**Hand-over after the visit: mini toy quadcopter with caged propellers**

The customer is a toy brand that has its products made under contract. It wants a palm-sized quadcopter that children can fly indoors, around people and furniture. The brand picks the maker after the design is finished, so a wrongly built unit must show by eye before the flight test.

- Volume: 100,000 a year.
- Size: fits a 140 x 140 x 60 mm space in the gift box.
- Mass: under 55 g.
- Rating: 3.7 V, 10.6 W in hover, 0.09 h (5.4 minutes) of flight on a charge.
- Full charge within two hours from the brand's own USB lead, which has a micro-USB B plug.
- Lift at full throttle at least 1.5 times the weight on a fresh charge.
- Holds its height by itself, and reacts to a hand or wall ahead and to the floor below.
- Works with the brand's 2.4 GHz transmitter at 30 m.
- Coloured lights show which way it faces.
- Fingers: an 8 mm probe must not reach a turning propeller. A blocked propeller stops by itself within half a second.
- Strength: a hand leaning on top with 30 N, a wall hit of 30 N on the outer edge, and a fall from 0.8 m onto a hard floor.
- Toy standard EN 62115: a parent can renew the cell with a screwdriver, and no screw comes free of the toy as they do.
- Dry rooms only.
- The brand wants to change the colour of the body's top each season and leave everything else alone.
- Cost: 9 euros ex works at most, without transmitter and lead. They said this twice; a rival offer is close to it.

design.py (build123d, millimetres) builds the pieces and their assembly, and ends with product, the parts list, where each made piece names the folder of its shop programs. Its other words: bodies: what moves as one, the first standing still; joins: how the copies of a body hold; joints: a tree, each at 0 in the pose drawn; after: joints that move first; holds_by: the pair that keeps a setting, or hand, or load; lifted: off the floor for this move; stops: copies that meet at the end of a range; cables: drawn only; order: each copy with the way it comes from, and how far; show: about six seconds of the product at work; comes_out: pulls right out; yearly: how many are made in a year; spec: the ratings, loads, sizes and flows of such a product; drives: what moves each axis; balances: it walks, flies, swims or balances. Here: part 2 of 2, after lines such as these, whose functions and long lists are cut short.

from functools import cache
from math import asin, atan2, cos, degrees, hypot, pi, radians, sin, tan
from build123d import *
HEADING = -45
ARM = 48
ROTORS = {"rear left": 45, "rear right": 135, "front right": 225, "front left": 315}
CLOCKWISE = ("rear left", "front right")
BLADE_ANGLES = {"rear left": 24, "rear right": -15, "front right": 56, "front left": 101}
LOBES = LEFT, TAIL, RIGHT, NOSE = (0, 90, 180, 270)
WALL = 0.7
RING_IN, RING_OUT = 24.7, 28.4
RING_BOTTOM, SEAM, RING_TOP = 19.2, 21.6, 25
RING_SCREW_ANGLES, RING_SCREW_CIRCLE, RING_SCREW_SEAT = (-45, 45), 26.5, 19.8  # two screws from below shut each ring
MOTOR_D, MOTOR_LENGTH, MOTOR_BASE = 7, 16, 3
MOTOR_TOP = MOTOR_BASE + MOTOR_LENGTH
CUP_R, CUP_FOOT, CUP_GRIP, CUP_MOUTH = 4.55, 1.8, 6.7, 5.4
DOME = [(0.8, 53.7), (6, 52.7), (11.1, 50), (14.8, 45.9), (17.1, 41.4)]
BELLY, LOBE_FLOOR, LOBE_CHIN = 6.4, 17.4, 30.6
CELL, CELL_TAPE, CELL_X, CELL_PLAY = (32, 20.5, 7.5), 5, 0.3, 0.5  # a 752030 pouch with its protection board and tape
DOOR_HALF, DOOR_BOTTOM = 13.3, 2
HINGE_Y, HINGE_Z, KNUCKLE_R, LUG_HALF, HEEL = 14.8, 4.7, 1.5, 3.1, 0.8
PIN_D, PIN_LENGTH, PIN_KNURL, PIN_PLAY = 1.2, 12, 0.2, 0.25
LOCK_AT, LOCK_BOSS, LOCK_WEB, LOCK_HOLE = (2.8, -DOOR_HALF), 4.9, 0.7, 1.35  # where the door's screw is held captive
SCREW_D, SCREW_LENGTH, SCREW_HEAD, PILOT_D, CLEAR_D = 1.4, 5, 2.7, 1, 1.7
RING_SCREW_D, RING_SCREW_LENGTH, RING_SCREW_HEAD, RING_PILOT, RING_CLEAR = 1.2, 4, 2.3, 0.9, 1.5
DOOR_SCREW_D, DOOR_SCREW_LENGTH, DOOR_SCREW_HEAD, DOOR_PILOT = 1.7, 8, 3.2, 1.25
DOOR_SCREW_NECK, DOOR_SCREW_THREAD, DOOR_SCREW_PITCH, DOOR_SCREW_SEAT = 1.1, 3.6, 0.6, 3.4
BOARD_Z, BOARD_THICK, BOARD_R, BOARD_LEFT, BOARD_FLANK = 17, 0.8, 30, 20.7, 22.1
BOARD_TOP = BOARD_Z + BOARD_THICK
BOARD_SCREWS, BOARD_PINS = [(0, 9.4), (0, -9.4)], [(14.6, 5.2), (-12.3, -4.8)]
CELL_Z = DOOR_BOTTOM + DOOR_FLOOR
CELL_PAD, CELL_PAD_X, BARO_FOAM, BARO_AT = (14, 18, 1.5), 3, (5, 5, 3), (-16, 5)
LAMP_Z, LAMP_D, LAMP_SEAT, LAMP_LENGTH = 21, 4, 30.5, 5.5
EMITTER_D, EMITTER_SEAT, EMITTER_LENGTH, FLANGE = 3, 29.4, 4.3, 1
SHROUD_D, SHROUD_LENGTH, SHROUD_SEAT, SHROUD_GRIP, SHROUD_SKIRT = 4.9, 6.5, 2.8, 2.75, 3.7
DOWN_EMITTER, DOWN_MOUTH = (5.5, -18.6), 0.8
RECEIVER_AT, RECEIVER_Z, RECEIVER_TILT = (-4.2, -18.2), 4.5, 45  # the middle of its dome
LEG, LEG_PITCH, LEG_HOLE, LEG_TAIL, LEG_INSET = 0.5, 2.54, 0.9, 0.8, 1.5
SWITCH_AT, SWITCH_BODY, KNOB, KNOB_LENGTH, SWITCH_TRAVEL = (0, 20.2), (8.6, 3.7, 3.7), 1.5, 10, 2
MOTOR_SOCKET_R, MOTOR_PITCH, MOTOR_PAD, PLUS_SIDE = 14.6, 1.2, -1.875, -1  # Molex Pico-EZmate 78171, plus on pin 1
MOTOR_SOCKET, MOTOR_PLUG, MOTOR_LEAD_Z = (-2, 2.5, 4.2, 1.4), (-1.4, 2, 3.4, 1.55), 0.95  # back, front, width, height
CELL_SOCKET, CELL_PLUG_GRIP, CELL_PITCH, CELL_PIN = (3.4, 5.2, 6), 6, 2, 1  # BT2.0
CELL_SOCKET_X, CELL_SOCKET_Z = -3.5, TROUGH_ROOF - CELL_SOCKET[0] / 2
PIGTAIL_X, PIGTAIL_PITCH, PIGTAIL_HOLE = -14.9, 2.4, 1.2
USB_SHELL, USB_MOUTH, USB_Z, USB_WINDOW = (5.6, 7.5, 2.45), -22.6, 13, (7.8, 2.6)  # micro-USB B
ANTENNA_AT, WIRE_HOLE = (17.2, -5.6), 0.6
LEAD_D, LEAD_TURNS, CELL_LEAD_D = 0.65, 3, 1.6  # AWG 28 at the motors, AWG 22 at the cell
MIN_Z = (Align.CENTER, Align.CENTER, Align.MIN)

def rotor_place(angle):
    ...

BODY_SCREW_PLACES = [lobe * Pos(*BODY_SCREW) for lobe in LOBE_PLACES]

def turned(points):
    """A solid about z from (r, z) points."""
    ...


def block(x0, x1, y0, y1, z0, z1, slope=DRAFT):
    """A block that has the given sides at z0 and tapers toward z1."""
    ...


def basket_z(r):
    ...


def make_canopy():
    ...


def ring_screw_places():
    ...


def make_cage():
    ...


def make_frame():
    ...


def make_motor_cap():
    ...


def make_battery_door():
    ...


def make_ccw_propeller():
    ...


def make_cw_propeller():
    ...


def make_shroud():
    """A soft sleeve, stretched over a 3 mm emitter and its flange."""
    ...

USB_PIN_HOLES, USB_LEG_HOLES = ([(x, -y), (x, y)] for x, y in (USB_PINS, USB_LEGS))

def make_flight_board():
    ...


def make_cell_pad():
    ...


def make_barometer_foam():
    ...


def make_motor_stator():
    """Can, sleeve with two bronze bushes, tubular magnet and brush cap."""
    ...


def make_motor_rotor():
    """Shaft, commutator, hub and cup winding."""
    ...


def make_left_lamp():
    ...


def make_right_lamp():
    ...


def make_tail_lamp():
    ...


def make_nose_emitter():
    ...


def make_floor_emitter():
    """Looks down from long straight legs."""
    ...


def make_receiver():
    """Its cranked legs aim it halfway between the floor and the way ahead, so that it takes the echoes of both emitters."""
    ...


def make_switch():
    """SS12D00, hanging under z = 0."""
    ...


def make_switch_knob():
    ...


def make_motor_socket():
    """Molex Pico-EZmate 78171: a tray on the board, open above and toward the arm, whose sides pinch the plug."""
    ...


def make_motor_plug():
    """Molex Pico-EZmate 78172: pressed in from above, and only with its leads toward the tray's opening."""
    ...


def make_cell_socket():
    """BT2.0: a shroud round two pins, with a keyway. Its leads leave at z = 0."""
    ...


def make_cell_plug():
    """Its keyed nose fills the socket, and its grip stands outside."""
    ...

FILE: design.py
def make_charging_socket():
    """Micro-USB B on a raised foot, under the board: two supply pins and two legs of its shell."""
    length, width, height = USB_SHELL
    back, top, tail = USB_MOUTH + length, USB_Z + height / 2, BOARD_TOP + LEG_TAIL
    with BuildPart() as part:
        add(block(USB_MOUTH, back, -width / 2, width / 2, top - height, top, 0))
        add(block(USB_MOUTH, back - 1.6, -3.45, 3.45, USB_Z - 0.925, USB_Z + 0.925, 0), mode=Mode.SUBTRACT)
        add(block(USB_MOUTH + 1, back, -2.5, 2.5, USB_Z - 0.65, USB_Z - 0.05, 0))
        add(block(back - 1.6, back, -2.5, 2.5, top, BOARD_Z, 0))
        with Locations(*[(x, y, top) for x, y in USB_PIN_HOLES]):
            Box(0.3, 0.3, tail - top, align=MIN_Z)
        with Locations(*[(x, y, top) for x, y in USB_LEG_HOLES]):
            Box(3, 0.3, BOARD_Z - top, align=MIN_Z)
            Box(0.7, 0.3, tail - top, align=MIN_Z)
    return part.part


def make_cell():
    """752030 pouch; the taped end at +x holds its protection board."""
    length, width, thickness = CELL
    with BuildPart() as cell:
        Box(*CELL, align=MIN_Z)
        fillet(cell.edges().filter_by(Axis.X), 1.5)
        add(block(length / 2 - CELL_TAPE, length, -width, width, thickness - 1, thickness + 1, 0), mode=Mode.SUBTRACT)
    return cell.part


def tapping_screw(d, length, head):
    """Pan head with a cross recess."""
    with BuildPart() as screw:
        add(turned([(0, -length), (0.1 * d, -length), (d / 2, 0.8 * d - length), (d / 2, 0), (head / 2, 0), (head / 2, 0.48 * d), (0.66 * d, 0.83 * d), (0, 0.83 * d)]))
        with Locations((0, 0, 0.36 * d)), PolarLocations(0, 2, 0, 180):
            Box(d + 0.1, d / 4, d, align=MIN_Z, mode=Mode.SUBTRACT)
    return screw.part


def make_screw():
    return tapping_screw(SCREW_D, SCREW_LENGTH, SCREW_HEAD)


def make_ring_screw():
    return tapping_screw(RING_SCREW_D, RING_SCREW_LENGTH, RING_SCREW_HEAD)


def make_door_screw():
    """Necked under its head, so that it cannot fall out of the door. EN 62115 asks for more: it can still be threaded back through the web."""
    r, neck, end = DOOR_SCREW_D / 2, DOOR_SCREW_NECK / 2, DOOR_SCREW_THREAD - DOOR_SCREW_LENGTH
    with BuildPart() as screw:
        add(tapping_screw(DOOR_SCREW_D, DOOR_SCREW_LENGTH, DOOR_SCREW_HEAD))
        add(turned([(neck, 0), (r + 0.1, 0), (r + 0.1, end), (neck, end)]), mode=Mode.SUBTRACT)
    return screw.part


def make_hinge_pin():
    """The ridges of its straight knurl bite into the frame's lug."""
    with BuildPart() as pin:
        Cylinder(PIN_D / 2, PIN_LENGTH, align=MIN_Z)
        chamfer(pin.edges().filter_by(GeomType.CIRCLE), 0.1)
        with Locations((0, 0, PIN_LENGTH / 2)), PolarLocations((PIN_D + PIN_KNURL) / 2 - 0.1, 12):
            Cylinder(0.1, LUG_HALF)
    return pin.part


# ---------------------------------------------------------------- assembly
BODY = Rot(0, 0, HEADING)
ON_ROTOR = {name: BODY * rotor_place(a) for name, a in ROTORS.items()}
ON_SHAFT = {name: Pos(ON_ROTOR[name].position) * Rot(0, 0, a) for name, a in BLADE_ANGLES.items()}
MOTOR_SOCKETS = {name: BODY * Rot(0, 0, a) * Pos(MOTOR_SOCKET_R, 0, BOARD_TOP) for name, a in ROTORS.items()}
IN_TROUGH = BODY * Pos(CELL_SOCKET_X, 0, CELL_SOCKET_Z) * Rot(0, 90, 0)
ON_LOBE = {lobe: BODY * Rot(0, 0, lobe) for lobe in LOBES}

if __name__ == "__main__":
    stator, rotor, cap, screw = make_motor_stator(), make_motor_rotor(), make_motor_cap(), make_screw()
    motor_socket, motor_plug, shroud, ring_screw = make_motor_socket(), make_motor_plug(), make_shroud(), make_ring_screw()
    assembly = Compound(children=[
        BODY * make_frame(),  # Frame-1
        BODY * make_cage(),  # Cage-1
        BODY * make_canopy(),  # Canopy-1
        BODY * make_battery_door(),  # Battery door-1
        BODY * Pos(-PIN_LENGTH / 2, HINGE_Y, HINGE_Z) * Rot(0, 90, 0) * make_hinge_pin(),  # Hinge pin-1
        BODY * Pos(*LOCK_AT, DOOR_SCREW_SEAT) * Rot(180, 0, 0) * make_door_screw(),  # Door screw-1
        *[ON_ROTOR[name] * Pos(0, 0, MOTOR_BASE) * stator for name in ROTORS if name in CLOCKWISE],  # CW motor stator
        *[ON_ROTOR[name] * Pos(0, 0, MOTOR_BASE) * rotor for name in ROTORS if name in CLOCKWISE],  # CW motor rotor
        *[ON_ROTOR[name] * Pos(0, 0, MOTOR_BASE) * stator for name in ROTORS if name not in CLOCKWISE],  # CCW motor stator
        *[ON_ROTOR[name] * Pos(0, 0, MOTOR_BASE) * rotor for name in ROTORS if name not in CLOCKWISE],  # CCW motor rotor
        *[place * cap for place in ON_ROTOR.values()],  # Motor cap
        *[ON_SHAFT[name] * make_cw_propeller() for name in ROTORS if name in CLOCKWISE],  # CW propeller
        *[ON_SHAFT[name] * make_ccw_propeller() for name in ROTORS if name not in CLOCKWISE],  # CCW propeller
        BODY * Pos(0, 0, BOARD_Z) * make_flight_board(),  # Flight board-1
        BODY * Pos(*BARO_AT, BOARD_TOP) * make_barometer_foam(),  # Barometer foam-1
        ON_LOBE[LEFT] * make_left_lamp(),  # Left lamp-1
        ON_LOBE[RIGHT] * make_right_lamp(),  # Right lamp-1
        ON_LOBE[TAIL] * make_tail_lamp(),  # Tail lamp-1
        ON_LOBE[NOSE] * make_nose_emitter(),  # Nose emitter-1
        BODY * Pos(*DOWN_EMITTER) * make_floor_emitter(),  # Floor emitter-1
        ON_LOBE[NOSE] * Pos(EMITTER_SEAT, 0, LAMP_Z) * Rot(0, 90, 0) * shroud,  # Shroud-1
        BODY * Pos(*DOWN_EMITTER, DOWN_MOUTH + SHROUD_LENGTH) * Rot(180, 0, 0) * shroud,  # Shroud-2
        BODY * Pos(*RECEIVER_AT) * make_receiver(),  # Receiver-1
        BODY * Pos(*SWITCH_AT, BOARD_Z) * make_switch(),  # Switch-1
        BODY * Pos(*SWITCH_AT, BOARD_Z) * Pos(SWITCH_TRAVEL / 2, 0, 0) * make_switch_knob(),  # Switch knob-1
        *[place * motor_socket for place in MOTOR_SOCKETS.values()],  # Motor socket
        *[place * motor_plug for place in MOTOR_SOCKETS.values()],  # Motor plug
        IN_TROUGH * make_cell_socket(),  # Cell socket-1
        IN_TROUGH * make_cell_plug(),  # Cell plug-1
        BODY * Pos(CELL_X, 0, CELL_Z) * make_cell(),  # Cell-1
        BODY * Pos(CELL_PAD_X, 0, CELL_Z + CELL[2]) * make_cell_pad(),  # Cell pad-1
        BODY * make_charging_socket(),  # Charging socket-1
        *[BODY * Pos(x, y, BOARD_TOP) * screw for x, y in BOARD_SCREWS],  # Screw
        *[BODY * place * Pos(0, 0, SEAM - WALL) * Rot(180, 0, 0) * screw for place in BODY_SCREW_PLACES],  # Screw
        *[ring * place * Pos(0, 0, RING_SCREW_SEAT) * Rot(180, 0, 0) * ring_screw for ring in ON_ROTOR.values() for place in ring_screw_places()],  # Ring screw
    ])


def spot(x, y, z, place=BODY):
    return list((place * Pos(x, y, z)).position)


def way(x, y, z, place=BODY):
    return list(Vector(*spot(x, y, z, place)) - place.position)


def wire(d, colour, points, place=BODY):
    """A cable through close points, each with the heading from its neighbours."""
    ahead = [(points[min(k + 1, len(points) - 1)] - points[max(k - 1, 0)]).normalized() for k in range(len(points))]
    return {"d": d, "finish": colour + " plastic", "through": [["frame", spot(*p, place), way(*t, place)] for p, t in zip(points, ahead)]}


def course(corners, radius, step):
    """Points and headings along straights joined by bends of one radius."""
    with BuildLine() as line:
        FilletPolyline(*corners, radius=radius)
    path = line.wire()
    count = round(path.length / step)
    return [(path @ (k / count), path % (k / count)) for k in range(count + 1)]


def motor_leads(name):
    """A twisted pair: round inside the cap, up the cup's slot, along the arm and under the ring into the plug. Red or white ends on pin 1."""
    bend, slot, low = 3 * LEAD_D - 0.01, -MOTOR_D / 2 - LEAD_D / 2 - 0.05, WALL + 0.35
    plug_x, plug_z = MOTOR_SOCKET_R + MOTOR_SOCKET[1] - ARM, BOARD_TOP + MOTOR_LEAD_Z
    start = slot + 2 * bend + 0.02
    corners = [(start, 0, MOTOR_BASE + 0.05), (start, 0, low), (slot, 0, low), (slot, 0, basket_z(-slot) - 1), (-RING_IN, 0, basket_z(RING_IN) - 1),
               (plug_x + 1.5, 0, plug_z), (plug_x, 0, plug_z)]
    ease = lambda t: (1 - cos(pi * min(max(t, 0), 1))) / 2
    leads = []
    for side, colour in zip((PLUS_SIDE, -PLUS_SIDE), ("red", "blue") if name in CLOCKWISE else ("white", "black")):
        points = []
        for p, heading in course(corners, bend, 0.7):
            twist = 2 * pi * LEAD_TURNS * ease((-p.X - CUP_R) / (RING_IN - CUP_R))
            apart = LEAD_D / 2 + 0.01 + (MOTOR_PITCH - LEAD_D) / 2 * ease((p.X + RING_OUT) / (plug_x + RING_OUT))
            points.append(p + (Vector(0, cos(twist), 0) + heading.cross(Vector(0, sin(twist), 0))) * side * apart)
        leads.append(wire(LEAD_D, colour, points, ON_ROTOR[name]))
    return leads


def cell_leads():
    """From the cell's taped end up into its plug, and the pigtail from the socket to the board. Drawn out, plug and socket hang clear below the belly."""
    bend, leads = 3 * CELL_LEAD_D, []
    grip, z, dip = CELL_SOCKET_X + CELL_SOCKET[2] + CELL_PLUG_GRIP, CELL_SOCKET_Z, BOARD_Z - bend - 0.05
    for side, colour in ((1, "red"), (-1, "black")):
        y, hole = side * CELL_PITCH / 2, side * PIGTAIL_PITCH / 2
        rise = course([(grip, y, z), (grip + bend + 0.05, y, z), (grip + bend + 0.05, y, z - bend - 0.05)], bend, 0.9)
        pigtail = course([(CELL_SOCKET_X, y, z), (CELL_SOCKET_X - 1, y, z), (CELL_SOCKET_X - 5.6, hole, dip), (PIGTAIL_X, hole, dip), (PIGTAIL_X, hole, BOARD_Z)], bend, 0.9)
        leads += [wire(CELL_LEAD_D, colour, [p for p, _ in path]) for path in (rise[:-1], pigtail)]
    return leads


def antenna():
    """A quarter wave of wire, tucked under the dome."""
    x, y = ANTENNA_AT
    return wire(WIRE_HOLE - 0.1, "white", [p for p, _ in course([(x, y, BOARD_TOP), (x, y, BOARD_TOP + 8), (x / 2, y / 2, BOARD_TOP + 28)], 10, 3)])


def copies(piece, count=4):
    return [f"{piece}-{k + 1}" for k in range(count)]


GREY, BLUE, MILKY = "#6e6f71 plastic", "#1e90f0 plastic", "#c9c9c9 plastic"
UP, DOWN = [0, 0, 1], [0, 0, -1]
MOTOR = "coreless brushed DC motor 716, 7 x 16 mm, 3.7 V, 17000 rpm/V, 0.75 ohm, 1 mm shaft, sintered bronze bushes"
MOTORS = {"CW": MOTOR + ", clockwise with red on plus", "CCW": MOTOR + ", anticlockwise with white on plus"}
SWITCH = f"slide switch SS12D00, {KNOB_LENGTH} mm knob, 0.5 A"
PROPELLERS, STATORS, SHAFTS = ({name: f"{'CW' if name in CLOCKWISE else 'CCW'} {piece}-{k // 2 + 1}" for k, name in enumerate(ROTORS)} for piece in ("propeller", "motor stator", "motor rotor"))
SPIN = {name: DOWN if name in CLOCKWISE else UP for name in ROTORS}
ON_TOP = ["Left lamp-1", "Right lamp-1", "Tail lamp-1", "Nose emitter-1", *copies("Motor socket")]
BENEATH = ["Floor emitter-1", "Receiver-1", "Charging socket-1"]
HEEL_DROP = HINGE_Z - DOOR_BOTTOM
DOOR_OPEN = round(degrees(atan2(HEEL_DROP, HEEL) + asin((BELLY - HINGE_Z) / hypot(HEEL_DROP, HEEL))), 1)
UNSCREWED = round(360 * (DOOR_SCREW_LENGTH - DOOR_SCREW_THREAD - LOCK_WEB) / DOOR_SCREW_PITCH)

product = {
    "name": "Mini caged toy quadcopter",
    "yearly": 100000,
    "balances": True,
    "pieces": {
        "Frame": {"folder": "frame", "material": "PP", "finish": GREY},
        "Cage": {"folder": "cage", "material": "PP", "finish": GREY},
        "Canopy": {"folder": "canopy", "material": "ABS", "finish": BLUE},
        "Battery door": {"folder": "battery_door", "material": "PP", "finish": GREY},
        "Motor cap": {"folder": "motor_cap", "material": "PP", "finish": GREY},
        "CW propeller": {"folder": "cw_propeller", "material": "PP", "finish": "#14aaf2 plastic"},
        "CCW propeller": {"folder": "ccw_propeller", "material": "PP", "finish": "#14aaf2 plastic"},
        "Shroud": {"folder": "shroud", "material": "TPE", "finish": "black plastic"},
        "Flight board": {"folder": "flight_board", "material": "FR4", "finish": "green plastic"},
        "Barometer foam": {"folder": "barometer_foam", "material": "foam", "finish": "black foam"},
        "Cell pad": {"folder": "cell_pad", "material": "foam", "finish": "black foam"},
        **{f"{hand} motor stator": {"bought": motor, "finish": "nickel steel", "grams": 2.1} for hand, motor in MOTORS.items()},
        **{f"{hand} motor rotor": {"bought": motor, "finish": "steel", "grams": 0.6} for hand, motor in MOTORS.items()},
        "Cell": {"bought": "lithium polymer battery 752030, 3.7 V 300 mAh 1.11 Wh 30C, 32 x 20.5 x 7.5 mm with its 10 A protection board", "finish": "aluminium", "grams": 7.4},
        "Cell plug": {"bought": "BT2.0 plug, 1 mm round contacts, 9 A, on the cell's AWG 22 leads", "finish": "white plastic", "material": "PA6", "grams": 0.2},
        "Cell socket": {"bought": "BT2.0 socket, 1 mm round pins, 9 A, on an AWG 22 pigtail", "finish": "white plastic", "material": "PA6", "grams": 0.2},
        "Charging socket": {"bought": "micro-USB B socket, 5 V, two pins, right angle, raised 4 mm, through-hole legs", "finish": "nickel steel", "grams": 0.3},
        "Motor plug": {"bought": "Molex Pico-EZmate 78172-0002 plug, 1.2 mm, 3 A with AWG 28", "finish": "black plastic", "material": "PA6", "grams": 0.03},
        "Motor socket": {"bought": "Molex Pico-EZmate 78171-0002 socket, 1.2 mm, 3 A", "finish": "black plastic", "material": "PA6", "grams": 0.04},
        "Left lamp": {"bought": "LED 4 mm, blue, milky lens, 20 mA", "finish": MILKY, "grams": 0.13},
        "Right lamp": {"bought": "LED 4 mm, blue, milky lens, 20 mA", "finish": MILKY, "grams": 0.13},
        "Tail lamp": {"bought": "LED 4 mm, red, milky lens, 20 mA", "finish": MILKY, "grams": 0.13},
        "Nose emitter": {"bought": "infrared LED 3 mm, 940 nm, 1.2 V 20 mA", "finish": "#202028 plastic", "grams": 0.08},
        "Floor emitter": {"bought": "infrared LED 3 mm, 940 nm, 1.2 V 20 mA", "finish": "#202028 plastic", "grams": 0.08},
        "Receiver": {"bought": "infrared receiver 38 kHz, 5 mm round, 3 V", "finish": "black plastic", "grams": 0.2},
        "Switch": {"bought": SWITCH, "finish": "nickel steel", "grams": 0.25},
        "Switch knob": {"bought": SWITCH, "finish": "black plastic", "grams": 0.04},
        "Screw": {"bought": f"TAPPING {SCREW_D}x{SCREW_LENGTH}"},
        "Ring screw": {"bought": f"TAPPING {RING_SCREW_D}x{RING_SCREW_LENGTH}"},
        "Door screw": {"bought": f"captive tapping screw {DOOR_SCREW_D} x {DOOR_SCREW_LENGTH}, pan head, cross recess", "finish": "zinc steel", "grams": 0.14,
                       "threads": [{"male": True, "d": DOOR_SCREW_D, "pitch": -DOOR_SCREW_PITCH, "from": [0, 0, DOOR_SCREW_THREAD - DOOR_SCREW_LENGTH], "to": [0, 0, -DOOR_SCREW_LENGTH]}]},
        "Hinge pin": {"bought": f"knurled steel pin {PIN_D} x {PIN_LENGTH}", "finish": "nickel steel", "grams": 0.1},
    },
    # The motors' brushes, the contacts of plugs and switch, and the controller's firmware are left out
    "bodies": {
        "frame": ["Frame-1"],
        **{f"{name} rotor": [SHAFTS[name], PROPELLERS[name]] for name in ROTORS},
        "door": ["Battery door-1"],
        "door screw": ["Door screw-1"],
        "knob": ["Switch knob-1"],
    },
    "joins": [
        ["Cage-1", "Frame-1", "press"],  # twelve rim pegs place it; eight ring screws and the four body screws clamp it
        ["Hinge pin-1", "Frame-1", "press"],
        *[[stator, "Frame-1", "press"] for stator in STATORS.values()],  # three long ribs, and three fingers under the lip
        *[[cap, "Frame-1", "snap"] for cap in copies("Motor cap")],
        *[[PROPELLERS[name], SHAFTS[name], "press"] for name in ROTORS],
        *[[part, "Flight board-1", "solder"] for part in (*ON_TOP, *BENEATH, "Switch-1")],
        # The plugs hold by their contact springs and come out by hand
        *[[plug, socket, "press"] for plug, socket in zip(copies("Motor plug"), copies("Motor socket"))],
        ["Cell plug-1", "Cell socket-1", "press"],
        ["Shroud-1", "Nose emitter-1", "press"],
        ["Shroud-2", "Floor emitter-1", "press"],
        ["Barometer foam-1", "Flight board-1", "glue"],  # at its corners only, so that the sensor's port stays open
        ["Cell pad-1", "Cell-1", "glue"],
    ],
    "joints": [
        *[{"name": name, "type": "hinge", "on": "frame", "moves": f"{name} rotor", "at": spot(0, 0, MOTOR_TOP, ON_ROTOR[name]), "axis": SPIN[name]} for name in ROTORS],
        {"name": "door", "type": "hinge", "on": "frame", "moves": "door", "at": spot(0, HINGE_Y, HINGE_Z), "axis": way(1, 0, 0), "range": [0, DOOR_OPEN],
         "after": {"door screw": UNSCREWED}, "holds_by": ["Door screw-1", "Battery door-1"], "lifted": True},
        # The cell is charged in place; the door opens only to renew it. The screw comes off its thread in the frame and stays in the door
        {"name": "door screw", "type": "screw", "on": "frame", "moves": "door screw", "at": spot(*LOCK_AT, DOOR_SCREW_SEAT), "axis": DOWN, "pitch": DOOR_SCREW_PITCH,
         "range": [0, UNSCREWED], "comes_out": True, "lifted": True},
        {"name": "switch", "type": "slide", "on": "frame", "moves": "knob", "at": spot(*SWITCH_AT, BELLY), "axis": way(-1, 0, 0), "range": [0, SWITCH_TRAVEL],
         "holds_by": ["Switch knob-1", "Switch-1"]},
    ],
    "stops": [{"joint": "door", "at": at, "between": ["Battery door-1", "Frame-1"]} for at in (0, DOOR_OPEN)]
    + [{"joint": "switch", "at": at, "between": ["Switch knob-1", "Switch-1"]} for at in (0, SWITCH_TRAVEL)],
    # Direct drive at 0.56 mN m/A. Hover: 22,700 rpm and 1.1 A. Full throttle on a charged cell: 31,000 rpm, 2 A and 24 g of lift each
    # With a tenth lost in the cage, the lift is 1.8 times the 47 g as drawn at 4.2 V, and 1.5 times at 3.7 V
    "drives": [{"joint": name, "by": [STATORS[name], SHAFTS[name]], "rated": 0.00064, "peak": 0.0011, "speed": 31000 * 6, "brake": False} for name in ROTORS],
    # VBAT  3.7 V, 3 A in hover and 8.1 A at full throttle, from the cell by its leads, the pigtail and J1: four motors of 2 A, three lamps (Q5), nose and floor emitters (Q6, Q7)
    # VSW   3.7 V, 40 mA, from VBAT through the slide switch: the regulator and the divider that watches the cell
    # +3V0  3.0 V, 40 mA, from the regulator U5: controller, inertial sensor, barometer, radio, infrared receiver
    # VBUS  5 V, 0.22 A, from the charging socket J7: the charger U7, which fills the cell in 90 minutes with the switch off
    # Rear left, rear right, front right and front left motors: MOSFETs Q1 to Q4, 3 A sockets J2 to J5 with VBAT on pin 1, one twisted pair in each arm
    # The controller reads each motor's current on its shunt, R26 to R29. It ramps the starts under 2.5 A, and above that stops all four within 0.1 s, as when a blade is blocked
    # For a blade blocked at low throttle, it also stops them after 0.3 s above 0.8 A for each volt on the motor
    # The last cable is the radio's antenna, whose far end is free
    # Lamps, emitters, receiver and switch stand on the board. With the switch off the gates are pulled low; the stop key is on the transmitter
    "cables": [*(lead for name in ROTORS for lead in motor_leads(name)), *cell_leads(), antenna()],
    "order": [
        {"put": ["Frame-1"]},
        *[{"put": [STATORS[name], SHAFTS[name]], "from": DOWN, "travel": 25} for name in ROTORS],
        {"put": copies("Motor cap"), "from": DOWN, "travel": 10},
        {"group": "board", "steps": [
            {"put": ["Flight board-1"]},
            {"put": ON_TOP, "from": UP, "travel": 10},
            {"put": BENEATH, "from": DOWN, "travel": 10},
            {"put": ["Switch-1", "Switch knob-1"], "from": DOWN, "travel": 10},
            {"put": ["Shroud-1"], "from": way(0, -1, 0), "travel": 10},
            {"put": ["Shroud-2"], "from": DOWN, "travel": 10},
            {"put": ["Barometer foam-1"], "from": UP, "travel": 10}]},
        {"put": ["@board"], "from": UP, "travel": 30},
        {"put": copies("Screw", 2), "from": UP, "travel": 15},
        # Plugs come crimped on their leads: a motor's, 3.6 mm across its corners, drops through the upturned cup ahead of it
        {"put": copies("Motor plug"), "from": UP, "travel": 10},
        {"put": list(PROPELLERS.values()), "from": UP, "travel": 10},
        {"put": ["Cage-1"], "from": UP, "travel": 15},
        {"put": ["Canopy-1"], "from": UP, "travel": 20},
        {"put": copies("Screw", 6)[2:], "from": DOWN, "travel": 25},
        {"put": copies("Ring screw", 8), "from": DOWN, "travel": 25},
        # The pigtail is soldered to the board beforehand, and its socket comes down through the hatch with it
        {"group": "plugged", "steps": [{"put": ["Cell socket-1"]}, {"put": ["Cell plug-1"], "from": way(1, 0, 0), "travel": 10}]},
        {"put": ["@plugged"], "from": DOWN, "travel": 20},
        {"group": "battery", "steps": [{"put": ["Cell-1"]}, {"put": ["Cell pad-1"], "from": UP, "travel": 5}]},
        {"put": ["@battery"], "from": DOWN, "travel": 15},
        {"put": ["Battery door-1"], "from": DOWN, "travel": 15},
        {"put": ["Hinge pin-1"], "from": way(1, 0, 0), "travel": 25},
        {"put": ["Door screw-1"], "from": DOWN, "travel": 15},
    ],
    "show": [
        {"move": {"switch": SWITCH_TRAVEL}, "seconds": 0.5},
        {"light": True, "seconds": 0.5},
        {"move": {name: 360 for name in ROTORS}, "seconds": 1.5},
        {"move": {name: 3600 for name in ROTORS}, "seconds": 3.5, "steady": True},
    ],
    # Loads: a hand that leans on the dome, and a ring that meets a wall in flight
    "spec": {"grams": 41, "volts": 3.7, "watts": 10.6, "run_hours": 0.09, "use": "toy",
             "loads": [{"on": "Canopy-1", "newtons": 30, "way": DOWN, "at": [0, 0, DOME[0][1]]},
                       {"on": "Frame-1", "newtons": 30, "way": [-1, 0, 0], "at": [ARM + RING_OUT, 0, SEAM - 0.5]}]},
}
